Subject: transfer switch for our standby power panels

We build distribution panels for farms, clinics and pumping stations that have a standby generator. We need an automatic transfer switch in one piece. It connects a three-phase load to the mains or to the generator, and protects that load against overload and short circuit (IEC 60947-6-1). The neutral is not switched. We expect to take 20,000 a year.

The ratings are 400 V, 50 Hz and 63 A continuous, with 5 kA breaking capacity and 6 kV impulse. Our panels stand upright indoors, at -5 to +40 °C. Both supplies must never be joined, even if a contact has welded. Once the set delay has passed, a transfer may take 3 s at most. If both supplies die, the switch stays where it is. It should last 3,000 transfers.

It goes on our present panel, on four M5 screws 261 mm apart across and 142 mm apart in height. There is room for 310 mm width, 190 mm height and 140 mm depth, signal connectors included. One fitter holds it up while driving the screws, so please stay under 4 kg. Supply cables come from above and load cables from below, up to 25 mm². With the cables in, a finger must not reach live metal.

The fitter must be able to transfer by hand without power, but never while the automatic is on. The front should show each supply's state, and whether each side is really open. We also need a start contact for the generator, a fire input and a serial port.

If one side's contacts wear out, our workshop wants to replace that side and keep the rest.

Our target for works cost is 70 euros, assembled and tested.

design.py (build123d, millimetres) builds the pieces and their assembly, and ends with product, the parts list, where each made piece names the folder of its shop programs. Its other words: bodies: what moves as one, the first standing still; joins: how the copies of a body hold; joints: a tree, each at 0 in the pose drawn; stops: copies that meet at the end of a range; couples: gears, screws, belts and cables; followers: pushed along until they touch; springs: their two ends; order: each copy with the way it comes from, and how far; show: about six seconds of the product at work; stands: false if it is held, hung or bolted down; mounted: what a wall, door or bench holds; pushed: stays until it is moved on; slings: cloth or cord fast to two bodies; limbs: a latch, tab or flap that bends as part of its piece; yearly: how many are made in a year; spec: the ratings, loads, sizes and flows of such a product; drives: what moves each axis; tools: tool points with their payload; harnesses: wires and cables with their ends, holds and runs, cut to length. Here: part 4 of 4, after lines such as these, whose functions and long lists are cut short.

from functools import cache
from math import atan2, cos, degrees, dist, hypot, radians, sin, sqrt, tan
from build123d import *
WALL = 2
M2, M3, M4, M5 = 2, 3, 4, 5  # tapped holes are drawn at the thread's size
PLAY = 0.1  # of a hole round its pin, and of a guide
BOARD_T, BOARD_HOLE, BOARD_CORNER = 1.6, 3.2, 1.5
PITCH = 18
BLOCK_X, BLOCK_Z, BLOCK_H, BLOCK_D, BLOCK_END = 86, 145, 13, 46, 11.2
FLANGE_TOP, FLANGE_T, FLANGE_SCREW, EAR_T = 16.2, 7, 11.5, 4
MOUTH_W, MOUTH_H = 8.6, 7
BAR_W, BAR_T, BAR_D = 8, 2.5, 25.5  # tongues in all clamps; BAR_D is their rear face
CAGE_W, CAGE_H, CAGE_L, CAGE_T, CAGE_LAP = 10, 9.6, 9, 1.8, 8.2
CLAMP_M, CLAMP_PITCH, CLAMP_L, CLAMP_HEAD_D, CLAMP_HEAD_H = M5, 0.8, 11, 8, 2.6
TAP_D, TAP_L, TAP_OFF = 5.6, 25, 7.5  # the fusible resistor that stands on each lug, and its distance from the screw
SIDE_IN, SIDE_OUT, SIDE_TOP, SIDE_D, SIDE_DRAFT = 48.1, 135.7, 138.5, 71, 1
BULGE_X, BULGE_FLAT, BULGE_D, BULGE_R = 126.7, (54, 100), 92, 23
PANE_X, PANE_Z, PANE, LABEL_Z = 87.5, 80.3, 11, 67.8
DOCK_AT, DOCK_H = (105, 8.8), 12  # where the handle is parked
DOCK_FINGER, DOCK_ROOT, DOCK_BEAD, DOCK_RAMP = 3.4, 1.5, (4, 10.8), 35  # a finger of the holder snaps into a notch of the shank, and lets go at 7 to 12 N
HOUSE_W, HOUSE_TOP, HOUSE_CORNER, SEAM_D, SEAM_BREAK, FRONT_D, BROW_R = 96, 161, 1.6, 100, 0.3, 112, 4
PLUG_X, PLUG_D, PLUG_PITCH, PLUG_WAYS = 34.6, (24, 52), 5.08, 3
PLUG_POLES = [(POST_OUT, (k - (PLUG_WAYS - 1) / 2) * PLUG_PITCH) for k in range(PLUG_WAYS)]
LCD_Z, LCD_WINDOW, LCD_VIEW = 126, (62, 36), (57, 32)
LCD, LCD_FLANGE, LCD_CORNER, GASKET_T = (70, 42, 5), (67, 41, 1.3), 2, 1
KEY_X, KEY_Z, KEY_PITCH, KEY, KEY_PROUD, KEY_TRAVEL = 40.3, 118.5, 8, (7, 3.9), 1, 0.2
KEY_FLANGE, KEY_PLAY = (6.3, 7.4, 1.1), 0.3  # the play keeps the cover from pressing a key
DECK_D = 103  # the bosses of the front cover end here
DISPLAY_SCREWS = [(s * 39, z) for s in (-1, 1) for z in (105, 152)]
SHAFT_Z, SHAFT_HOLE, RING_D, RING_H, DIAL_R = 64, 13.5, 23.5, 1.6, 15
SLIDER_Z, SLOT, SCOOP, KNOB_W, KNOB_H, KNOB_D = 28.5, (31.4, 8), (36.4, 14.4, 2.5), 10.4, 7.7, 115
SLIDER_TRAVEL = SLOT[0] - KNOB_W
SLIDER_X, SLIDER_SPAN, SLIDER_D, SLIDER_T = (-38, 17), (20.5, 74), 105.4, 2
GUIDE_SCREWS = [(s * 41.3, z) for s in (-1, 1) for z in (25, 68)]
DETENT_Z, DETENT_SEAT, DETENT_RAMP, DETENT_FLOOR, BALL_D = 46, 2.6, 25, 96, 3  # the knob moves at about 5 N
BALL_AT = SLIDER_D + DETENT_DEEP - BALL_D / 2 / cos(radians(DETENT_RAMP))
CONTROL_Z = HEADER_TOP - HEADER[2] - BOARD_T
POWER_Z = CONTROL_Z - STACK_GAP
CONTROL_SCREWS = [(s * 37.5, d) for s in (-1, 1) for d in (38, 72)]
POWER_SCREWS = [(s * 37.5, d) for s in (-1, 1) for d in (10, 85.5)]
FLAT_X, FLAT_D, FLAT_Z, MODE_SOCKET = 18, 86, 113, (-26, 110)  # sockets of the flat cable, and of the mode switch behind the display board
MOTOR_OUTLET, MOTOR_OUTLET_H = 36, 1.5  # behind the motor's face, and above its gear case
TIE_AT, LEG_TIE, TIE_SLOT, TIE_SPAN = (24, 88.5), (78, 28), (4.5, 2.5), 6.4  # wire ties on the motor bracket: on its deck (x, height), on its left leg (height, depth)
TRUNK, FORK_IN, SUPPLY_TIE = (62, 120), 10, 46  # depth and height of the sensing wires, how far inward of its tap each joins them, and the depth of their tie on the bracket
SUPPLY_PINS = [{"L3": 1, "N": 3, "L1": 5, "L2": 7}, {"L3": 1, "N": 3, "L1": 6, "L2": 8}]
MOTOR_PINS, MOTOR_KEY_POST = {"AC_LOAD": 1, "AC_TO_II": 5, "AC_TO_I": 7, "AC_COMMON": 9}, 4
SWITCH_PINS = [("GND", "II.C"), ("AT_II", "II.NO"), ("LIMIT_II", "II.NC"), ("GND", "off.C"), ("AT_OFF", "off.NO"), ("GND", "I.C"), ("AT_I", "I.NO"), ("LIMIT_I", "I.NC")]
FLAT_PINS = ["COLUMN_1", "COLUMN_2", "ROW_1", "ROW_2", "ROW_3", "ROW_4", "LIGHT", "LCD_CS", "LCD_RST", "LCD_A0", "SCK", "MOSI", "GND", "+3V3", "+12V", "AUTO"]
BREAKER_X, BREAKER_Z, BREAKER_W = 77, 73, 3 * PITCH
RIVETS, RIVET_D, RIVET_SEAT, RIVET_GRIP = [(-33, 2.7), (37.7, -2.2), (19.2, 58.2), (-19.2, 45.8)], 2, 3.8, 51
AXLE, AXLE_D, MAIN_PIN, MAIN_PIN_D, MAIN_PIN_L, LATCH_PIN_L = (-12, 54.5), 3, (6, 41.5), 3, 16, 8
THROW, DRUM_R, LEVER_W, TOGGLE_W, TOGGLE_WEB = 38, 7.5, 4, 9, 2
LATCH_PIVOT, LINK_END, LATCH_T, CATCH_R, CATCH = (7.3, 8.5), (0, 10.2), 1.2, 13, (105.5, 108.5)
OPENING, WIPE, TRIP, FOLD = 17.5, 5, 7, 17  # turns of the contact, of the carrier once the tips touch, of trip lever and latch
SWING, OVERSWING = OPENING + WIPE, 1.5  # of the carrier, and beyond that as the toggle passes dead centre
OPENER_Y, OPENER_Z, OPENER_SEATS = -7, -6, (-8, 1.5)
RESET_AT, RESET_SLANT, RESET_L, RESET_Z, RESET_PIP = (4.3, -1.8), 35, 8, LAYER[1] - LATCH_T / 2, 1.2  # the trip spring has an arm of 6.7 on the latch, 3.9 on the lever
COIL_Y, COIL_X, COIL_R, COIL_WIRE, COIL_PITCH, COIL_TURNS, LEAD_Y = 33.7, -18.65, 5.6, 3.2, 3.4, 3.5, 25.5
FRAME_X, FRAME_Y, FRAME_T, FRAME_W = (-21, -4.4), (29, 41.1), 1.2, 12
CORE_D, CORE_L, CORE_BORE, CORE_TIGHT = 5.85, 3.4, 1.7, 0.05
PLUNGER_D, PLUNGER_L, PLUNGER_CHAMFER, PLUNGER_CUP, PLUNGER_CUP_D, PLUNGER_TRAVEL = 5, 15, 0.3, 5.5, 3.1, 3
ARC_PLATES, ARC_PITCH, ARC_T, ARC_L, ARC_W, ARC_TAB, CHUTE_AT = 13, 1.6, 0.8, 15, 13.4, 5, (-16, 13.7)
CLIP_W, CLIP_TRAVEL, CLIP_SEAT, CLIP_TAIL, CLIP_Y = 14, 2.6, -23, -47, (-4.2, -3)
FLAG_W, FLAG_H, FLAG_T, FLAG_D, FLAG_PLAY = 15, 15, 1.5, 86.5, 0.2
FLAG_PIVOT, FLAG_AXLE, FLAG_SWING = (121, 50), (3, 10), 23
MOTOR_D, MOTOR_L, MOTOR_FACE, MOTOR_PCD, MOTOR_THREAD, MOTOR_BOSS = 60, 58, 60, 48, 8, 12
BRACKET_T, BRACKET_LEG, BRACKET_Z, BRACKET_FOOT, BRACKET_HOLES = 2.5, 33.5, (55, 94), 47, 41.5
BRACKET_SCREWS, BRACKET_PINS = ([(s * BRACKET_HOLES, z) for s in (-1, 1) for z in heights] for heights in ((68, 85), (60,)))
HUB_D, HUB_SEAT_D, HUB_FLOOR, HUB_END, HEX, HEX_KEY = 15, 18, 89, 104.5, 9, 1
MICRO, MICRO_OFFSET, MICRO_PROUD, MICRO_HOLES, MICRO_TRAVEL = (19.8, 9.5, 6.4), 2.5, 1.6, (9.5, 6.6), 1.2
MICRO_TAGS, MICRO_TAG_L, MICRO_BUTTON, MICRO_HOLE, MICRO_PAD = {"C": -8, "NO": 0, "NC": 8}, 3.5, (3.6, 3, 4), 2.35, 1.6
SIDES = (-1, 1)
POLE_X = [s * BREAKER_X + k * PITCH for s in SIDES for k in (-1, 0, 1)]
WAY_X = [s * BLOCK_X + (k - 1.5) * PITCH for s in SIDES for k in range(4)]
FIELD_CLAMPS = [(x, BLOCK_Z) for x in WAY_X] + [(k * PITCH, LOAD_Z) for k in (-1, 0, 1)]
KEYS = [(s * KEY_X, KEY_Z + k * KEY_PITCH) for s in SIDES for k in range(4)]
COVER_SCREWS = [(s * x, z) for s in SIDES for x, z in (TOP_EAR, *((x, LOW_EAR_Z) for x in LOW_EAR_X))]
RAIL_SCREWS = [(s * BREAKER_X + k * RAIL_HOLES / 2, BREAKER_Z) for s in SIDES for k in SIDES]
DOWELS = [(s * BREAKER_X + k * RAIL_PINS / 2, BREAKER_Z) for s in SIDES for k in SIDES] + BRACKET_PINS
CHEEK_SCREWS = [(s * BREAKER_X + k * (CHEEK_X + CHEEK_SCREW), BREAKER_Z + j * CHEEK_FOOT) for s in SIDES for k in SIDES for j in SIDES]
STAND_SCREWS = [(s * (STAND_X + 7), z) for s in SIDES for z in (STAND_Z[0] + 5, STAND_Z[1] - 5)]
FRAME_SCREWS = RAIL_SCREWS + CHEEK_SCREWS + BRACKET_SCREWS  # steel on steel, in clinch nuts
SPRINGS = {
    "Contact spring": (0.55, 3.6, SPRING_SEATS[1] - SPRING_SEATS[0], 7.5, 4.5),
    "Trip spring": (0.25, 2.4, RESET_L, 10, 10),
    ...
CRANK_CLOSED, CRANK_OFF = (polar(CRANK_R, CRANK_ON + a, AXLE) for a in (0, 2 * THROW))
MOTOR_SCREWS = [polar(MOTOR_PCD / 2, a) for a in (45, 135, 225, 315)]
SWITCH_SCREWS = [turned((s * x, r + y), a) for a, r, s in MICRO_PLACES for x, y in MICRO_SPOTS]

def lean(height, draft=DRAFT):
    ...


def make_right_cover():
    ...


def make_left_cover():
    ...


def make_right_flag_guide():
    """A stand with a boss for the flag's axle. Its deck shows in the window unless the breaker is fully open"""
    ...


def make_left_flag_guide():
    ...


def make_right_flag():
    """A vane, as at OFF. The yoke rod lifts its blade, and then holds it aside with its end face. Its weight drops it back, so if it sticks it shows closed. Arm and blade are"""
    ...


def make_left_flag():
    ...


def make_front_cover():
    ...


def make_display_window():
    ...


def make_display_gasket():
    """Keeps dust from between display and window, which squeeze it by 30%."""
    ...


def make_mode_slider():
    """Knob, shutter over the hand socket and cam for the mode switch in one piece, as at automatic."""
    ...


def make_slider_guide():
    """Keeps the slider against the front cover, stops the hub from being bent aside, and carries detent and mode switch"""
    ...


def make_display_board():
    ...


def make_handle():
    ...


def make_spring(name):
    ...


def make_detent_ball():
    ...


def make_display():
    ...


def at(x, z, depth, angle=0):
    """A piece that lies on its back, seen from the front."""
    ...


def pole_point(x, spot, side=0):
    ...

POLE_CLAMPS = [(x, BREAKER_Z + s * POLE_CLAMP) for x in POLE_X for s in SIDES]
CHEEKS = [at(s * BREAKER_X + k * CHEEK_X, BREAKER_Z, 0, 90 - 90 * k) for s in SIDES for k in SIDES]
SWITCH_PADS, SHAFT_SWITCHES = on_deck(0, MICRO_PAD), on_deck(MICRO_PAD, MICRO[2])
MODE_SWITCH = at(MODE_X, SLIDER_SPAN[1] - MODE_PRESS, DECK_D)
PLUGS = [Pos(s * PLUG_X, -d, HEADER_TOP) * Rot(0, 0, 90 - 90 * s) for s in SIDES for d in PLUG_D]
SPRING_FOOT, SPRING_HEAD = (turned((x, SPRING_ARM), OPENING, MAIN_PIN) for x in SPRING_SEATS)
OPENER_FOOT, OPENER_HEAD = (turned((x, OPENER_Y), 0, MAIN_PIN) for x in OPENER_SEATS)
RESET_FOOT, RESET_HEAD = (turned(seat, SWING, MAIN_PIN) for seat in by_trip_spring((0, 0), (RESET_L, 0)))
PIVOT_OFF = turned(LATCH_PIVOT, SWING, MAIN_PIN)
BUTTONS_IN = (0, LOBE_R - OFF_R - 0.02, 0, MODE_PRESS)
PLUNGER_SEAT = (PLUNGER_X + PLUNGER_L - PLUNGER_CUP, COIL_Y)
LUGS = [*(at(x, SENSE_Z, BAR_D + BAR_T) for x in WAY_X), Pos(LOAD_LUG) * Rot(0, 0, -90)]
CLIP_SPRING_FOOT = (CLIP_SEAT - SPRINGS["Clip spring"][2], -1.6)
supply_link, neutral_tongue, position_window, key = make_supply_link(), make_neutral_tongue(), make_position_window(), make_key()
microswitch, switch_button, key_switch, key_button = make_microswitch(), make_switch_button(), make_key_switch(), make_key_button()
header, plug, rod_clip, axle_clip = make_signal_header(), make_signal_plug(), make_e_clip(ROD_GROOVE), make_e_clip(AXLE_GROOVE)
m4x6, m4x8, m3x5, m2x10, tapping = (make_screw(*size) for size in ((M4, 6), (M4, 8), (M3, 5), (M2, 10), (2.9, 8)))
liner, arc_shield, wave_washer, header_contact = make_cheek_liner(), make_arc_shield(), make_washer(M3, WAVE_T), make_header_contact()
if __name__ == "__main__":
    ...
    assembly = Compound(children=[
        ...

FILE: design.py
        *[Pos(x, -d, POWER_Z - BOARD_T) * Rot(180, 0, 0) * tapping for x, d in POWER_SCREWS],  # Board screw
        *[Pos(x, -d, CONTROL_Z + BOARD_T) * tapping for x, d in CONTROL_SCREWS],  # Board screw
        *[place * header for place in PLUGS],  # Signal header
        *[place * Pos(spot) * header_contact for place in PLUGS for spot in PLUG_POLES],  # Header contact
        *[place * plug for place in PLUGS],  # Signal plug
        at(0, 0, 0) * make_front_cover(),  # Front cover-1
        at(0, LCD_Z, FRONT_D - WALL) * make_display_window(),  # Display window-1
        at(0, 0, DECK_D - BOARD_T) * make_display_board(),  # Display board-1
        at(0, LCD_Z, DECK_D) * make_display(),  # Display-1
        at(0, LCD_Z, DECK_D + LCD[2]) * make_display_gasket(),  # Display gasket-1
        *[at(*spot, DECK_D - BOARD_T) * Rot(180, 0, 0) * tapping for spot in DISPLAY_SCREWS],  # Display screw
        *[at(*spot, FRONT_D - WALL) * key for spot in KEYS],  # Key
        *[at(*spot, DECK_D) * key_switch for spot in KEYS],  # Key switch
        *[at(*spot, DECK_D) * key_button for spot in KEYS],  # Key button
        at(0, 0, SLIDER_D) * make_mode_slider(),  # Mode slider-1
        at(0, 0, DECK_D) * make_slider_guide(),  # Slider guide-1
        *[at(*spot, DECK_D - WALL) * Rot(180, 0, 0) * tapping for spot in GUIDE_SCREWS],  # Guide screw
        at(0, DETENT_Z, BALL_AT) * make_detent_ball(),  # Detent ball-1
        at(0, DETENT_Z, DETENT_FLOOR) * make_spring("Detent spring"),  # Detent spring-1
        at(0, 0, 0) * make_left_cover(),  # Left cover-1
        at(0, 0, 0) * make_right_cover(),  # Right cover-1
        *[at(*spot, EAR_T) * m4x8 for spot in COVER_SCREWS],  # Cover screw
        *[at(s * PANE_X, PANE_Z, BULGE_D - WALL) * position_window for s in SIDES],  # Position window
        at(0, 0, 0) * make_left_flag_guide(),  # Left flag guide-1
        at(0, 0, 0) * make_right_flag_guide(),  # Right flag guide-1
        *[at(*spot, EAR_T) * m4x8 for spot in STAND_SCREWS],  # Stand screw
        at(0, 0, FLAG_D) * make_left_flag(),  # Left flag-1
        at(0, 0, FLAG_D) * make_right_flag(),  # Right flag-1
        at(-DOCK_AT[0], DOCK_AT[1], 0) * make_handle(),  # Handle-1
    ])


# ---------------------------------------------------------------- product
GREY, SLATE, RED, GREEN, PALE = "#6f7377 plastic", "#4b585b plastic", "#f03a22 plastic", "#6fb878 plastic", "#d9d9d2 plastic"
MADE = {
    ("steel DC01", "black paint"): ["Base plate"],
    ("steel DC01", "zinc steel"): ["Rail", "Cheek", "Motor bracket", "Yoke", "Cage", "Coil frame", "Arc plate", "Latch"],
    ("steel DC01", "copper"): ["Arc runner"],
    ("steel C45", "zinc steel"): ["Cam", "Yoke rod", "Axle"],
    ("free-cutting steel 11SMnPb30", "zinc steel"): ["Shaft sleeve"],
    ("cold-heading steel C10C", "zinc steel"): ["Coil core", "Plunger"],
    ("bolt steel 23MnB4", "zinc steel"): ["Clamp screw"],
    ("spring steel", "steel"): [*SPRINGS, "Link"],
    ("bimetal strip steel", "steel"): ["Bimetal"],  # the grade with a copper layer, 0.17 microohm m and 20e-6 / K
    ("copper ETP", "tin"): ["Supply link", "Neutral tongue"],
    ("copper ETP", "#9a3a22 epoxy"): ["Load bar L1", "Load bar L2", "Load bar L3"],
    ("copper ETP", "copper"): ["Moving contact", "Fixed contact", "Lower strip", "Upper strip", "Trip coil"],
    ("silver contact AgNi", "silver"): ["Contact tip"],
    ("silver contact AgSnO2", "silver"): ["Fixed tip"],  # pressed with a silver back for the braze
    ("vulcanised fibre", "#a8402c plastic"): ["Chute cheek", "Arc shield", "Cheek liner", "Switch pad"],
    ("pultruded GRP", PALE): ["Trip bar"],
    ("PC-ABS V0", GREY): ["Left cover", "Right cover", "Centre housing", "Front cover", "Slider guide", "Board carrier"],
    ("ABS", "#858786 plastic"): ["Key"],
    ("ABS V0", "#93c653 plastic"): ["Left flag", "Right flag"],
    ("ABS V0", RED): ["Mode slider", "Left flag guide", "Right flag guide"],
    ("PC", "clear"): ["Display window", "Position window"],
    ("foam", "black rubber"): ["Display gasket"],
    ("PA6-GF30 V0", SLATE): ["Supply block", "Load block"],
    ("PA6 V0", PALE): ["Pole case", "Pole lid"],
    ("PA6-GF30 V0", "#28348c plastic"): ["Toggle"],
    ("PBT-GF30 V0", "#ece6cf plastic"): ["Trip lever", "Coil tube"],
    ("PPS-GF40", "#8a7350 plastic"): ["Contact carrier"],  # keeps its strength in a hot pole, and is V0 by nature
    ("PA6-GF30", RED): ["Hub", "Handle"],
    ("acetal (POM)", "white plastic"): ["Switch cam", "Rail clip"],
    ("FR4", "#1f6b3a plastic"): ["Power board", "Control board", "Display board"]}
THREADED = {
    "Cage": {"threads": [{"male": False, "d": CLAMP_M, "pitch": CLAMP_PITCH, "from": [0, 0, CAGE_H], "to": [0, 0, CAGE_H + 2 * CAGE_T]}]},
    "Clamp screw": {"threads": [{"male": True, "d": CLAMP_M, "pitch": CLAMP_PITCH, "from": [0, 0, 0], "to": [0, 0, -CLAMP_L]}]}}
STANDARD = {
    "ISO7045 M4x6": ["Rail screw", "Cheek screw"], "ISO7045 M4x8": ["Bracket screw", "Block screw", "Motor screw", "Housing screw", "Cover screw", "Stand screw"],
    "ISO7045 M5x8": ["Earth screw"], "ISO7089 M5": ["Earth washer"], "ISO7045 M3x5": ["Sensing screw"], "ISO7045 M3x8": ["Hub screw"],
    "ISO7045 M2x10": ["Switch screw"], "TAPPING 2.9x8": ["Board screw", "Display screw", "Guide screw"], "ISO4026 M3x10": ["Calibration screw"],
    "ISO4032 M3": ["Calibration nut"], "CLINCH M5": ["Earth nut"], "CLINCH M4": ["Frame nut"], "DIN137 M5": ["Earth lock washer"], "DIN137 M3": ["Sensing washer"],
    "ISO2338 3x16": ["Main pin"], "ISO2338 3x14": ["Cross pin"], "ISO2338 3x6": ["Dowel"], "RIVET 2x51": ["Rivet"],
    "DIN6799 2.3": ["Axle clip"], "DIN6799 3.2": ["Rod clip"], "BALL 3": ["Detent ball"]}
GEARMOTOR = "reversible synchronous gear motor 60 mm, 230 V 14 W, 15 rpm, 2 N m"
MICROSWITCH = "subminiature changeover microswitch 250 V 5 A"  # the grade whose operating point holds within 0.3
KEY_SWITCH = "tactile switch 4.2 x 3.2 x 2.5, 12 V 50 mA"
SIGNAL_HEADER = "pluggable terminal header 5.08, 3 ways, upright, 250 V 12 A"
UNITS = {
    "Gearmotor": {"bought": GEARMOTOR, "material": "steel", "finish": "zinc steel", "grams": 490,
                  "threads": [{"male": False, "d": M4, "pitch": 0.7, "from": [x, y, 0], "to": [x, y, -MOTOR_THREAD]} for x, y in MOTOR_SCREWS]},
    "Motor shaft": {"bought": GEARMOTOR, "material": "steel", "finish": "steel", "grams": 8},
    "Microswitch": {"bought": MICROSWITCH, "material": "PBT", "finish": "black plastic", "grams": 1.6},
    "Switch button": {"bought": MICROSWITCH, "material": "PBT", "finish": RED, "grams": 0.1},
    "Key switch": {"bought": KEY_SWITCH, "material": "PA6", "finish": "steel", "grams": 0.1},
    "Key button": {"bought": KEY_SWITCH, "material": "PA6", "finish": "black plastic", "grams": 0.01},
    "Display": {"bought": "LCD module 128 x 64 with backlight, 70 x 42 x 5, 3.3 V, light 9 V 0.15 W", "material": "glass", "finish": "#5c7053 plastic", "grams": 22},
    "Signal header": {"bought": SIGNAL_HEADER, "material": "PA6 V0", "finish": GREEN, "grams": 1.1},
    "Header contact": {"bought": SIGNAL_HEADER, "material": "brass", "finish": "tin", "grams": 0.1},
    "Signal plug": {"bought": "pluggable terminal plug 5.08, 3 ways, 250 V 12 A", "material": "PA6 V0", "finish": GREEN, "grams": 5},
    "Bus header": {"bought": "pin header 2.54, 2 x 10 ways, 3 A", "material": "PBT", "finish": "black plastic", "grams": 1.1},
    "Bus socket": {"bought": "socket strip 2.54, 2 x 10 ways, 3 A", "material": "PBT", "finish": "black plastic", "grams": 1.6},
    "Latch pin": {"bought": "half-length grooved pin ISO 8745 1.5 x 8", "material": "steel", "finish": "steel", "grams": 0.1},
    "Striker": {"bought": "half-length grooved pin ISO 8745 1.5 x 20, A1", "material": "stainless steel 303", "finish": "steel", "grams": 0.28},
    "Tap resistor": {"bought": "fusible flameproof wirewound resistor 47 ohm 3 W 500 V, sleeved, on a ring lug with locking tab", "material": "ceramic Al2O3", "finish": "black plastic", "grams": 1.8},
    "Braid": {"bought": "flat copper braid 10 mm2", "material": "braided copper webbing", "finish": "copper", "grams": 2.9}}

UP, DOWN, FRONT, REAR, RIGHT, LEFT = [0, 0, 1], [0, 0, -1], [0, -1, 0], [0, 1, 0], [1, 0, 0], [-1, 0, 0]
POLES = range(1, len(POLE_X) + 1)
BREAKERS = [(1, "I", -1, POLES[:3]), (2, "II", 1, POLES[3:])]  # number, supply, side, poles
OUTER_POLES = [(n, supply, pole) for n, supply, _, poles in BREAKERS for pole in poles[::2]]
TRIP_BODY = {pole: f"trip {supply}" if pole == poles[1] else f"trip lever {pole}" for _, supply, _, poles in BREAKERS for pole in poles}
FIELD = range(len(POLE_CLAMPS) + 1, len(POLE_CLAMPS) + len(FIELD_CLAMPS) + 1)
LINE_COLOURS, TAG_COLOURS = {"L1": "brown", "L2": "black", "L3": "grey", "N": "blue"}, {"C": "black", "NO": "white", "NC": "violet"}
CODED = "by its number of ways and its blanked cavities"
SWITCH_NAMES = ("limit I", "limit off", "limit II", "mode switch")


def copies(name, *numbers):
    return [f"{name}-{n}" for n in numbers]


def batch(name, size, n=1):
    """The n-th run of so many copies."""
    return copies(name, *range(size * (n - 1) + 1, size * n + 1))


def put(names, way=None, travel=30):
    return {"put": [names] if isinstance(names, str) else names, **({"from": way, "travel": travel} if way else {})}


def joint(name, kind, on, point, axis, span, **more):
    return {"name": name, "type": kind, "on": on, "moves": name, "at": list(point), "axis": list(axis), "range": span, **more}


def pole_steps(n):
    along_spring = [0, -sin(radians(SWING + RESET_SLANT)), cos(radians(SWING + RESET_SLANT))]
    return [
        {"group": f"chute {n}", "steps": [put(f"Chute cheek-{2 * n - 1}"), put(batch("Arc plate", ARC_PLATES, n), RIGHT), put(f"Chute cheek-{2 * n}", RIGHT)]},
        {"group": f"striker {n}", "steps": [put(f"Plunger-{n}"), put(f"Striker-{n}", UP)]},
        {"group": f"solenoid {n}", "steps": [put(f"Coil tube-{n}"), put(f"@striker {n}", UP), put(f"Plunger spring-{n}", UP), put(f"Coil core-{n}", UP)]},
        {"group": f"fixed {n}", "steps": [put(f"Fixed contact-{n}"), put(f"Fixed tip-{n}", UP)]},
        {"group": f"moving {n}", "steps": [put(f"Moving contact-{n}"), put(f"Contact tip-{n}", DOWN)]},
        {"group": f"winding {n}", "steps": [put(f"Trip coil-{n}"), put(f"Lower strip-{n}", REAR), put(f"@fixed {n}", REAR)]},
        {"group": f"magnet {n}", "steps": [
            put(f"@winding {n}"), put(f"@solenoid {n}", UP), put(f"Coil frame-{n}", FRONT), put(f"Cage-{2 * n - 1}", DOWN), put(f"Clamp screw-{2 * n - 1}", FRONT)]},
        {"group": f"thermal {n}", "steps": [
            put(f"Bimetal-{n}"), put(f"Arc runner-{n}", DOWN, 50), put(f"Upper strip-{n}", UP), put(f"Braid-{n}", RIGHT), put(f"@moving {n}", RIGHT),
            put(f"Cage-{2 * n}", UP), put(f"Clamp screw-{2 * n}", FRONT)]},
        {"group": f"release {n}", "steps": [put(f"Trip lever-{n}"), put(f"Trip spring-{n}", along_spring, 10), put(f"Latch-{n}", along_spring, 10)]},
        {"group": f"lid {n}", "steps": [put(f"Pole lid-{n}"), put(f"Arc shield-{2 * n}", LEFT)]},
        {"group": f"pole {n}", "steps": [
            put(f"Pole case-{n}"),
            *(put(name, RIGHT) for name in (
                f"Arc shield-{2 * n - 1}", f"Main pin-{n}", f"@chute {n}", f"Contact carrier-{n}", f"Latch pin-{n}", f"Opening spring-{n}", f"@magnet {n}", f"@thermal {n}",
                f"Contact spring-{n}", f"@release {n}", f"Toggle-{n}", f"Link-{n}", f"Calibration nut-{n}",
                *((f"Rail clip-{n // 3 + 1}", f"Clip spring-{n // 3 + 1}") if n % 3 == 2 else ()), f"@lid {n}")),
            put(f"Calibration screw-{n}", UP)]}]


def breaker_steps(n, poles):
    first, *others = poles
    return [
        *(step for pole in poles for step in pole_steps(pole)),
        {"group": f"breaker {n}", "steps": [
            put(f"@pole {first}"), *(put(f"@pole {pole}", RIGHT) for pole in others), put(f"Trip bar-{n}", RIGHT, 60), put(batch("Rivet", len(RIVETS), n), RIGHT, 60)]}]


def mounting_steps(n, side):
    out, cheeks = [side, 0, 0], (2 * n - 1, 2 * n)
    return [
        *({"group": f"cheek {k}", "steps": [put(f"Cheek-{k}"), put(f"Cheek liner-{k}", way)]} for k, way in zip(cheeks, (RIGHT, LEFT))),
        put(f"@breaker {n}", out, 70), *(put(f"@cheek {k}", FRONT, 80) for k in cheeks), put(batch("Cheek screw", 4, n), FRONT, 80),
        put(f"Yoke-{n}", [0, -cos(radians(THROW)), -sin(radians(THROW))], 40), put(f"Axle-{n}", out, 70), put(f"Axle clip-{n}", REAR, 8),
        put(f"Yoke rod-{n}", out, 100), put(batch("Rod clip", 2, n), [0, -sin(radians(THROW)), cos(radians(THROW))], 10)]

def supply_steps(n):
    return [
        {"group": f"supply {n}", "steps": [
            put(f"Supply block-{n}"), put(batch("Clamp screw", 4, n + 3), REAR, 50), put(batch("Cage", 4, n + 3), REAR, 50),
            put([*batch("Supply link", 3, n), f"Neutral tongue-{n}"], DOWN)]},
        put(f"@supply {n}", UP, 40), put(batch("Block screw", 2, n), FRONT, 50)]


def socket(board, ref, **more):
    return {"board": f"{board} board-1", "ref": ref, **more}


def switch_end(n, *tags):
    """The solder tags of a microswitch."""
    place = (*SHAFT_SWITCHES, MODE_SWITCH)[n - 1]
    tips = {tag: (place * Pos(MICRO_OFFSET + MICRO_TAGS[tag], MICRO_PROUD + MICRO[1] + MICRO_TAG_L, MICRO[2] / 2)).position for tag in tags}
    return {"on": f"Microswitch-{n}", "by": "solder", "at": list(sum(tips.values(), Vector()) / len(tips)), "out": list(place.y_axis.direction),
            "pins": {tag: list(tip) for tag, tip in tips.items()}}


def tap_end(n, **more):
    """The free lead of a tap's resistor."""
    place = LUGS[n - 1]
    return {"on": f"Tap resistor-{n}", "by": "solder", "at": list((place * Pos(0, -TAP_OFF, TAP_L)).position), "out": list(place.z_axis.direction), **more}


def sensing_harness(n, supply, side, poles):
    """The wires of a supply's four taps gather from the outside inward. The loop behind their tie lets them be plugged with the controller drawn out."""
    taps = sorted([(WAY_X[0] * -side, "N"), *((POLE_X[pole - 1], f"L{k}") for k, pole in enumerate(poles, 1))], reverse=side > 0)
    forks = {f"fork {line}": {"at": [x - side * FORK_IN, -TRUNK[0], TRUNK[1]], "along": RIGHT} for x, line in taps[1:]}
    first, second, third = forks
    loop = [[side * x, -depth, z] for x, depth, z in ((38, 32, 98), (38, 42, 108), (32, 52, 110), (27, 40, 107), (26, 25, 109))]
    return {
        "name": f"Supply {supply}", "after": "Sensing screw-8",
        "ends": {"plug": socket("Power", f"J{n}", keyed=CODED), **{line: tap_end(WAY_X.index(x) + 1) for x, line in taps}},
        "holds": {**forks, "leg": {"tie": "Motor bracket-1", "at": [side * (BRACKET_LEG + BRACKET_T + 1), -SUPPLY_TIE, BRACKET_Z[1] - TIE_SPAN / 2], "along": REAR}},
        "runs": [[taps[0][1], 36, first], *([line, 15, f"fork {line}"] for _, line in taps[1:]),
                 {"via": [first, PITCH + 0.3, second, PITCH + 0.3, third, 42, "leg", 100, *loop, "plug"], "cover": "ties"}],
        "wires": [[f"AC{n}_{line}", f"plug.{pin}", f"{line}.1", f"0.5 mm2 {LINE_COLOURS[line]}", 0.1] for line, pin in SUPPLY_PINS[n - 1].items()]}


FRAME_NUTS = batch("Frame nut", len(FRAME_SCREWS))
LOCKED = [*zip(batch("Rail screw", len(RAIL_SCREWS)) + batch("Cheek screw", len(CHEEK_SCREWS)) + batch("Bracket screw", len(BRACKET_SCREWS)), FRAME_NUTS),
          *((screw, "Gearmotor-1") for screw in batch("Motor screw", len(MOTOR_SCREWS))),
          *((screw, "Motor bracket-1") for screw in batch("Switch screw", len(SWITCH_SCREWS))),
          *((f"Calibration screw-{n}", f"Calibration nut-{n}") for n in POLES), ("Hub screw-1", "Shaft sleeve-1")]
HARNESSES = [
    *(sensing_harness(*breaker) for breaker in BREAKERS),
    {"name": "Motor", "after": "Switch screw-6",
     "ends": {"plug": socket("Power", "J3", keyed=CODED),
              "motor": {"on": "Gearmotor-1", "by": "lead", "at": [0, MOTOR_OUTLET - MOTOR_FACE, SHAFT_Z + MOTOR_D / 2 + MOTOR_OUTLET_H], "out": UP, "row": RIGHT, "pitch": 2.5},
              "load": tap_end(len(LUGS), after="Load bar L3-1")},
     "holds": {"leg": {"tie": "Motor bracket-1", "at": [-BRACKET_LEG - BRACKET_T - 0.5, -LEG_TIE[1], LEG_TIE[0]], "along": UP}},
     "runs": [["motor", 100, [4, -36, 104], [4, -54, 102], [-6, -54, 102], [-2, -34, 107], [2, -15, 109], "plug"],
              {"via": ["load", 27, "leg", 130, [-36, -24, 94], [-22, -22, 100], [-17, -44, 102], [-13, -34, 107], [-14, -15, 109], "plug"], "cover": "sleeve"}],
     "wires": [[net, f"plug.{pin}", end, f"0.5 mm2 {colour}", 0.1]
               for (net, pin), end, colour in zip(MOTOR_PINS.items(), ("load.1", "motor.1", "motor.2", "motor.3"), ("brown", "red", "white", "blue"))]},
    {"name": "Position switches", "after": "Switch screw-6",
     "ends": {"plug": socket("Power", "J4", after="Housing screw-4"), "I": switch_end(1, *MICRO_TAGS), "off": switch_end(2, "C", "NO"), "II": switch_end(3, *MICRO_TAGS)},
     "holds": {"fork": {"at": [0, -76, 103], "along": FRONT},
               **{name: {"tie": "Motor bracket-1", "at": [s * TIE_AT[0], -MOTOR_FACE - BRACKET_T - 1.2, TIE_AT[1]], "along": UP} for name, s in zip(("left", "right"), SIDES)}},
     "runs": [{"via": ["plug", 30, "fork"], "cover": "ties"}, ["fork", 19, "off"],
              ["fork", 37, "right", 38, [37, -66, 70], "I"], ["fork", 37, "left", 36, [-37, -66, 73], "II"]],
     "wires": [[net, f"plug.{pin}", end, f"AWG26 {TAG_COLOURS[end.split('.')[1]]}", 0.02] for pin, (net, end) in enumerate(SWITCH_PINS, 1)]},
    {"name": "Mode switch", "after": "Guide screw-4",
     "ends": {"plug": socket("Display", "J2"), "switch": switch_end(4, "C", "NO")},
     "runs": [["switch", 60, [-33, -101, 97], [-32, -92, 92], [-28, -93, 84], [-26, -98, 90], "plug"]],
     "wires": [["AUTO", "plug.1", "switch.NO", "AWG26 orange", 0.02], ["+12V", "plug.2", "switch.C", "AWG26 red", 0.02]]},
    {"name": "Display", "after": "Housing screw-4",  # its loop lets the front be plugged before it snaps on
     "ends": {"control": socket("Control", "J6"), "display": socket("Display", "J1", keyed="not needed: the flat cable is the same from either end")},
     "runs": [["control", 100, [FLAT_X, -96, 140], [FLAT_X, -95, 105], [FLAT_X, -96, 86], "display"]],
     "cables": [{"kind": "FFC 16-way 1.0 pitch", "from": "control", "to": "display",
                 "cores": [[net, str(pin), str(len(FLAT_PINS) + 1 - pin), "white", 0.05] for pin, net in enumerate(FLAT_PINS, 1)]}]}]

product = {
    "name": "Monoblock automatic transfer switch, 63 A, three poles",
    "yearly": 20000,
    "pieces": {
        **{name: {"folder": name.lower().replace(" ", "_"), "material": material, "finish": finish, **THREADED.get(name, {})}
           for (material, finish), names in MADE.items() for name in names},
        **{name: {"bought": standard} for standard, names in STANDARD.items() for name in names},
        **UNITS},
    "bodies": {
        "frame": ["Base plate-1"],
        "shaft": ["Motor shaft-1", "Shaft sleeve-1", "Cross pin-1", "Switch cam-1", "Cam-1", "Hub-1", "Hub screw-1"],
        **{f"yoke {supply}": [f"Yoke-{n}", f"Yoke rod-{n}", *batch("Rod clip", 2, n), *copies("Toggle", *poles)] for n, supply, _, poles in BREAKERS},  # the rod is free to roll
        **{f"trip {supply}": [f"Trip lever-{poles[1]}", f"Trip bar-{n}"] for n, supply, _, poles in BREAKERS},
        **{TRIP_BODY[pole]: [f"Trip lever-{pole}"] for _, _, pole in OUTER_POLES},
        **{f"rail clip {supply}": [f"Rail clip-{n}"] for n, supply, _, _ in BREAKERS},
        **{f"link {n}": [f"Link-{n}"] for n in POLES},
        **{f"carrier {n}": [f"Contact carrier-{n}", f"Latch pin-{n}"] for n in POLES},
        **{f"latch {n}": [f"Latch-{n}"] for n in POLES},
        **{f"contact {n}": [f"Moving contact-{n}", f"Contact tip-{n}"] for n in POLES},
        **{f"plunger {n}": [f"Plunger-{n}", f"Striker-{n}"] for n in POLES},
        **{name: [f"Switch button-{n}"] for n, name in enumerate(SWITCH_NAMES, 1)},
        **{f"key {n}": [f"Key-{n}", f"Key button-{n}"] for n, _ in enumerate(KEYS, 1)},
        **{f"screw {n}": [f"Clamp screw-{copy}"] for n, copy in enumerate(FIELD, 1)},
        **{f"clamp {n}": [f"Cage-{copy}"] for n, copy in enumerate(FIELD, 1)},
        "flag I": ["Left flag-1"], "flag II": ["Right flag-1"], "slider": ["Mode slider-1"], "detent": ["Detent ball-1"], "handle": ["Handle-1"]},
    "joins": [
        *([f"{a}-{n}", f"{b}-{n}", how] for n in POLES for a, b, how in (
            ("Contact tip", "Moving contact", "braze"), ("Fixed tip", "Fixed contact", "braze"),  # both tips are brazed between electrodes, not in a furnace
            ("Trip coil", "Fixed contact", "weld"), ("Trip coil", "Lower strip", "weld"), ("Braid", "Bimetal", "weld"), ("Braid", "Moving contact", "weld"),  # resistance welds
            ("Bimetal", "Upper strip", "solder"), ("Bimetal", "Arc runner", "solder"),  # one silver braze between electrodes, which heats only the bimetal's foot
            ("Latch pin", "Contact carrier", "press"), ("Striker", "Plunger", "press"),  # grooved pins
            ("Coil core", "Coil tube", "press"))),  # for handling only: the coil frame shuts it in
        *([plate, side, "press"] for n in POLES for plate in batch("Arc plate", ARC_PLATES, n) for side in batch("Chute cheek", 2, n)),
        *([bar, f"Supply block-{n}", "snap"] for n in (1, 2) for bar in (*batch("Supply link", 3, n), f"Neutral tongue-{n}")),
        *([shield, f"Pole {half}-{n}", "press"] for n in POLES for shield, half in zip(batch("Arc shield", 2, n), ("case", "lid"))),
        *([f"Cheek liner-{n}", f"Cheek-{n}", "glue"] for n, _ in enumerate(CHEEKS, 1)), ["Display gasket-1", "Display-1", "glue"],  # adhesive-backed sheet
        *([screw, thread, "glue"] for screw, thread in LOCKED),  # thread locker, which a screwdriver undoes
        ["Cross pin-1", "Shaft sleeve-1", "press"],  # m6 in H7, and kept in by the switch cam
        *([nut, "Base plate-1", "press"] for nut in ("Earth nut-1", *FRAME_NUTS)),
        *([pin, "Base plate-1", "press"] for pin in batch("Dowel", len(DOWELS))),
        ["Front cover-1", "Centre housing-1", "snap"],
        ["Display window-1", "Front cover-1", "glue"], ["Position window-1", "Left cover-1", "glue"], ["Position window-2", "Right cover-1", "glue"],  # solvent cement
        *([name, "Display board-1", "solder"] for name in ("Display-1", *batch("Key switch", len(KEYS)))),
        *([name, "Control board-1", "solder"] for name in ("Bus socket-1", *batch("Header contact", PLUG_WAYS * len(PLUGS)))),
        ["Bus header-1", "Power board-1", "solder"],
        *([f"Signal plug-{n}", f"Signal header-{n}", "snap"] for n, _ in enumerate(PLUGS, 1))],
    "joints": [
        joint("shaft", "hinge", "frame", (0, -MOTOR_FACE, SHAFT_Z), REAR, [-90, 90]),
        *(j for n, supply, s, poles in BREAKERS for j in (
            joint(f"yoke {supply}", "hinge", "frame", pole_point(s * BREAKER_X, AXLE), LEFT, [0, 2 * THROW]),
            joint(f"flag {supply}", "hinge", "frame", (s * FLAG_PIVOT[0], FLAG_AXLE[1] / 2 - FLAG_D, FLAG_PIVOT[1]), [0, s, 0], [-1, FLAG_SWING + 1]),
            joint(f"rail clip {supply}", "slide", "frame", pole_point(s * BREAKER_X, CLIP_SPRING_FOOT), DOWN, [0, CLIP_TRAVEL]))),
        *(j for n, x in enumerate(POLE_X, 1) for j in (
            joint(f"carrier {n}", "hinge", "frame", pole_point(x, MAIN_PIN), LEFT, [0, SWING + OVERSWING]),
            joint(f"latch {n}", "hinge", f"carrier {n}", pole_point(x, PIVOT_OFF, RESET_Z), LEFT, [0, FOLD]),
            joint(f"link {n}", "hinge", "yoke I" if x < 0 else "yoke II", pole_point(x, CRANK_OFF, 2), RIGHT, [-2, 116]),
            joint(f"contact {n}", "hinge", "frame", pole_point(x, MAIN_PIN), LEFT, [0, OPENING]),
            joint(f"plunger {n}", "slide", "frame", pole_point(x, PLUNGER_SEAT), UP, [0, PLUNGER_TRAVEL]))),
        *(joint(f"trip {supply}", "hinge", f"carrier {poles[1]}", pole_point(s * BREAKER_X, MAIN_PIN), RIGHT, [0, TRIP]) for _, supply, s, poles in BREAKERS),
        *(joint(TRIP_BODY[pole], "hinge", f"carrier {pole}", pole_point(POLE_X[pole - 1], MAIN_PIN), RIGHT, [0, TRIP]) for _, _, pole in OUTER_POLES),
        *(joint(name, "slide", "frame", (place * Pos(0, MICRO_PROUD, MICRO[2] / 2)).position, place.y_axis.direction, [-way, MICRO_TRAVEL - way])
          for name, place, way in zip(SWITCH_NAMES, (*SHAFT_SWITCHES, MODE_SWITCH), BUTTONS_IN)),
        joint("slider", "slide", "frame", (0, -SLIDER_D - SLIDER_T / 2, SLIDER_Z), RIGHT, [0, SLIDER_TRAVEL], holds_by=["Detent ball-1", "Mode slider-1"]),
        joint("detent", "slide", "frame", (0, -BALL_AT, DETENT_Z), REAR, [0, 0.6]),
        *(joint(f"key {n}", "slide", "frame", (x, -FRONT_D, z), REAR, [-KEY_PLAY, KEY_TRAVEL]) for n, (x, z) in enumerate(KEYS, 1)),  # the button follows its key through the play too
        # the breakers' own clamps and calibration screws turn too, but stand as the maker sets them
        *(j for n, (x, z) in enumerate(FIELD_CLAMPS, 1) for j in (
            joint(f"screw {n}", "hinge", "frame", (x, -BLOCK_D + 5, z), REAR, [0, 360 * MOUTH_H / CLAMP_PITCH]),
            joint(f"clamp {n}", "slide", "frame", (x, -BAR_D, z), FRONT, [0, MOUTH_H]))),
        joint("handle", "slide", "frame", (-DOCK_AT[0], -DOCK_H / 2, DOCK_AT[1]), FRONT, [0, SIDE_D],  # parked; in use it turns the shaft by the hub
              comes_out=True, after={"handle catch": 5}, holds_by=["Left cover-1", "Handle-1"])],
    "stops": [
        *({"joint": f"yoke {supply}", "at": end, "between": [f"Toggle-{poles[1]}", f"Pole case-{poles[1]}"]} for _, supply, _, poles in BREAKERS for end in (0, 2 * THROW)),
        *({"joint": f"trip {supply}", "at": end, "between": [f"Trip lever-{poles[1]}", f"{other}-{poles[1]}"]}
          for _, supply, _, poles in BREAKERS for end, other in ((0, "Latch"), (TRIP, "Moving contact"))),
        *({"joint": f"rail clip {supply}", "at": end, "between": [f"Rail clip-{n}", f"Pole case-{poles[1]}"]} for n, supply, _, poles in BREAKERS for end in (0, CLIP_TRAVEL)),
        *({"joint": f"carrier {n}", "at": 0, "between": [f"Contact carrier-{n}", f"Pole case-{n}"]} for n in POLES),
        *({"joint": f"contact {n}", "at": OPENING, "between": [f"Contact tip-{n}", f"Fixed tip-{n}"]} for n in POLES),
        *({"joint": f"latch {n}", "at": end, "between": [f"Latch-{n}", f"Contact carrier-{n}"]} for n in POLES for end in (0, FOLD)),
        *({"joint": f"plunger {n}", "at": end, "between": [f"Plunger-{n}", f"{other}-{n}"]} for n in POLES for end, other in ((0, "Coil tube"), (PLUNGER_TRAVEL, "Coil core"))),
        *({"joint": "slider", "at": end, "between": ["Mode slider-1", "Front cover-1"]} for end in (0, SLIDER_TRAVEL)),
        {"joint": "handle", "at": 0, "between": ["Handle-1", "Base plate-1"]}],
    "couples": [
        # the trip bar is a rod through three levers, not gearing
        *({"follows": TRIP_BODY[pole], "drive": f"trip {supply}", "ratio": 1, "between": [f"Trip lever-{pole}", f"Trip bar-{n}"]} for n, supply, pole in OUTER_POLES),
        *({"follows": f"clamp {n}", "drive": f"screw {n}", "ratio": CLAMP_PITCH / 360, "between": [f"Cage-{copy}", f"Clamp screw-{copy}"]} for n, copy in enumerate(FIELD, 1))],
    "followers": [
        *({"joint": f"yoke {supply}", "between": [f"Yoke rod-{n}", "Cam-1"], "pushed": True} for n, supply, _, _ in BREAKERS),
        *({"joint": f"flag {supply}", "between": [f"{hand} flag-1", f"Yoke rod-{n}"], "toward": -1} for (n, supply, _, _), hand in zip(BREAKERS, ("Left", "Right"))),
        *({"joint": f"link {n}", "between": [f"Link-{n}", f"Pole case-{n}"], "pushed": True} for n in POLES),
        # the link's push folds a freed latch, and its spring resets it
        *({"joint": f"latch {n}", "between": [f"Latch-{n}", f"Trip lever-{n}"], "toward": 1} for n in POLES),
        *({"joint": f"carrier {n}", "between": [f"Latch-{n}", f"Link-{n}"], "toward": -1} for n in POLES),
        *({"joint": f"contact {n}", "between": [f"Moving contact-{n}", f"Contact carrier-{n}"], "toward": 1} for n in POLES),
        *({"joint": name, "between": [f"Switch button-{n}", "Switch cam-1" if n < 4 else "Mode slider-1"], "toward": -1} for n, name in enumerate(SWITCH_NAMES, 1)),
        {"joint": "detent", "between": ["Detent ball-1", "Mode slider-1"], "toward": -1}],
    "limbs": [{"name": "handle catch", "of": "Left cover-1", "at": [-DOCK_AT[0], -DOCK_ROOT, DOCK_AT[1] - (HEX + WALL) / 2], "axis": RIGHT, "range": [0, 5],
               "box": [[-DOCK_AT[0] - DOCK_FINGER / 2, 0, DOCK_ROOT + PLAY], [-DOCK_AT[0] + DOCK_FINGER / 2, DOCK_AT[1], DOCK_H + PLAY]]}],
    "springs": [
        *(spring for n, x in enumerate(POLE_X, 1) for spring in (
            {"copy": f"Contact spring-{n}", "from": [f"contact {n}", pole_point(x, SPRING_FOOT)], "to": [f"carrier {n}", pole_point(x, SPRING_HEAD)]},
            {"copy": f"Trip spring-{n}", "from": [TRIP_BODY[n], pole_point(x, RESET_FOOT, RESET_Z)], "to": [f"latch {n}", pole_point(x, RESET_HEAD, RESET_Z)]},
            {"copy": f"Opening spring-{n}", "from": ["frame", pole_point(x, OPENER_FOOT, OPENER_Z)], "to": [f"carrier {n}", pole_point(x, OPENER_HEAD, OPENER_Z)]},
            {"copy": f"Plunger spring-{n}", "from": [f"plunger {n}", pole_point(x, PLUNGER_SEAT)], "to": ["frame", pole_point(x, (FRAME_X[1] - CORE_L, COIL_Y))]})),
        *({"copy": f"Clip spring-{n}", "from": ["frame", pole_point(s * BREAKER_X, CLIP_SPRING_FOOT)],
           "to": [f"rail clip {supply}", pole_point(s * BREAKER_X, (CLIP_SEAT, CLIP_SPRING_FOOT[1]))]} for n, supply, s, _ in BREAKERS),
        {"copy": "Detent spring-1", "from": ["frame", [0, -DETENT_FLOOR, DETENT_Z]], "to": ["detent", [0, -DETENT_FLOOR - SPRINGS["Detent spring"][2], DETENT_Z]]}],
    "slings": [[f"Braid-{n}", "frame", f"contact {n}"] for n in POLES],
    "drives": [{"joint": "shaft", "by": ["Gearmotor-1", "Motor shaft-1"], "rated": 2, "peak": 2.5, "speed": 90, "brake": False}],
    # Supplies I and II, 400/230 V, 63 A: supply block, links, breaker, load bars, load block. Earth: the M5 screw in the base plate.
    # Control supply, 230 V, 0.1 A: every tap begins with a fusible resistor. L1 and N of each supply feed a fused 12 V module on the power board; either keeps the controller alive.
    # Sensors: the voltages of both supplies and of the load, and three switches on the shaft for I, OFF and II.
    # Gearmotor, 230 V, 14 W: a run relay for each supply, of which one breaks the other's path, a reversing relay and a 450 V AC capacitor; the mode switch and the limit switches lie in the coil circuit of the run relays.
    # Lamps, generator start, fire input and isolated serial port: the four signal plugs on the control board.
    "harnesses": HARNESSES,
    "order": [
        *(step for n, _, _, poles in BREAKERS for step in breaker_steps(n, poles)),
        put("Base plate-1"), put(["Earth nut-1", *FRAME_NUTS], REAR), *(put(f"Earth {name}-1", FRONT) for name in ("washer", "lock washer", "screw")),
        put(batch("Dowel", len(DOWELS)), FRONT), put(batch("Rail", 2), FRONT), put(batch("Rail screw", 4), FRONT),
        {"group": "drive", "steps": [
            put(["Gearmotor-1", "Motor shaft-1"]), put("Motor bracket-1", FRONT, 90), put(batch("Motor screw", 4), FRONT), put("Shaft sleeve-1", FRONT),
            put("Cross pin-1", RIGHT, 45), put("Switch cam-1", FRONT), put(batch("Switch pad", 3), FRONT),
            *(put([f"Microswitch-{n}", f"Switch button-{n}"], list(place.y_axis.direction)) for n, place in enumerate(SHAFT_SWITCHES, 1)),
            put(batch("Switch screw", 6), FRONT)]},
        put("@drive", FRONT, 30), put(batch("Bracket screw", 4), FRONT, 90), put("Cam-1", FRONT), put("Hub-1", FRONT), put("Hub screw-1", FRONT),
        *(step for n, _, side, _ in BREAKERS for step in mounting_steps(n, side)),
        {"group": "sensed bar", "steps": [put("Load bar L1-1"), *(put(f"{name}-9", UP) for name in ("Tap resistor", "Sensing washer", "Sensing screw"))]},
        put("@sensed bar", DOWN, 60), *(put(f"Load bar L{n}-1", DOWN, 45) for n in (2, 3)),
        {"group": "load", "steps": [put("Load block-1"), put(copies("Clamp screw", *FIELD[-3:]), REAR, 50), put(copies("Cage", *FIELD[-3:]), REAR, 50)]},
        put("@load", DOWN), put(batch("Block screw", 2, 3), FRONT, 50),
        *supply_steps(1), *supply_steps(2),
        *(put(batch(name, len(WAY_X)), FRONT, 50) for name in ("Tap resistor", "Sensing washer", "Sensing screw")),
        put("Centre housing-1", FRONT, 110), put(batch("Housing screw", 2), FRONT, 110),
        {"group": "power", "steps": [put("Power board-1"), put("Bus header-1", UP)]},
        {"group": "control", "steps": [
            put("Control board-1"), *(put([f"Signal header-{n}", *batch("Header contact", PLUG_WAYS, n)], UP) for n, _ in enumerate(PLUGS, 1)), put("Bus socket-1", DOWN)]},
        {"group": "stack", "steps": [
            put("Board carrier-1"), put("@power", DOWN, 50), put(batch("Board screw", 4), DOWN), put("@control", UP), put(batch("Board screw", 4, 2), UP)]},
        {"put": ["@stack"], "path": [[0, 0, -4], [0, -110, 0]]}, put(batch("Housing screw", 2, 2), FRONT, 110),
        {"group": "display", "steps": [
            put("Display board-1"), *(put([f"Key switch-{n}", f"Key button-{n}"], FRONT) for n, _ in enumerate(KEYS, 1)), put("Display-1", FRONT),
            put("Display gasket-1", FRONT)]},
        {"group": "guide", "steps": [
            put("Slider guide-1"), put("Detent spring-1", FRONT), put("Detent ball-1", FRONT), put("Mode slider-1", FRONT), put(["Microswitch-4", "Switch button-4"], FRONT)]},
        {"group": "front", "steps": [
            put("Front cover-1"), put("Display window-1", REAR), put(batch("Key", len(KEYS)), REAR), put("@display", REAR), put(batch("Display screw", 4), REAR),
            put("@guide", REAR), put(batch("Guide screw", 4), REAR)]},
        put("@front", FRONT), put(batch("Signal plug", len(PLUGS)), UP),
        *(step for n, hand in enumerate(("Left", "Right"), 1) for step in (
            put(f"{hand} flag guide-1", FRONT, 100), put(batch("Stand screw", 2, n), FRONT, 100), put(f"{hand} flag-1", FRONT),
            {"group": f"cover {n}", "steps": [put(f"{hand} cover-1"), put(f"Position window-{n}", REAR, 100)]},
            put(f"@cover {n}", [SIDES[n - 1] * lean(1), -1, 0], 120), put(batch("Cover screw", 3, n), FRONT, 80))),
        put("Handle-1", FRONT, 80)],
    "show": [
        {"move": {"shaft": 90}, "seconds": 1, "steady": True},  # supply I feeds the load
        {"move": {"shaft": -90}, "seconds": 2, "steady": True},  # transfer to supply II
        {"move": {"plunger 5": PLUNGER_TRAVEL / 2, "trip II": TRIP}, "seconds": 0.3},  # a short circuit opens the contacts, though the yoke is held
        {"move": {"plunger 5": 0, "trip II": CATCH[1] - CATCH[0] + 0.3}, "seconds": 0.1},  # the hooks fall back on the latches' tails
        {"move": {"shaft": 0}, "seconds": 1, "steady": True}, {"move": {"trip II": 0}, "seconds": 0.3},  # back to OFF, where the latches reset
        {"move": {"slider": SLIDER_TRAVEL}, "seconds": 0.8}, {"move": {"slider": 0}, "seconds": 0.8}],
    "stands": False,
    "mounted": ["Base plate-1"],
    "spec": {
        "size": [276, 124, 172], "grams": 3400,
        "volts": 400, "amps": 63, "hz": 50, "ka": 5, "bil_kv": 6, "watts": 14, "watts_lost": 30, "cooling": "AN", "ip": 20,
        "swap": {"pull": FRONT, "grip": "Pole case-2", "release": "rail clip I", "live": False, "tools": True},  # a breaker, once covers, housing, blocks, bars and yoke are off
        "work": [{"drive": "shaft", "by": "motor", "out": "yoke I", "travel": 75, "newtons": 640, "rated": 2000}],
        "mates": [["Rail-1", "DIN rail"], ["Rail-2", "DIN rail"], *([f"Pole case-{poles[1]}", "DIN foot", pole_point(s * BREAKER_X, (0, 0), -2), FRONT] for _, _, s, poles in BREAKERS)]}}
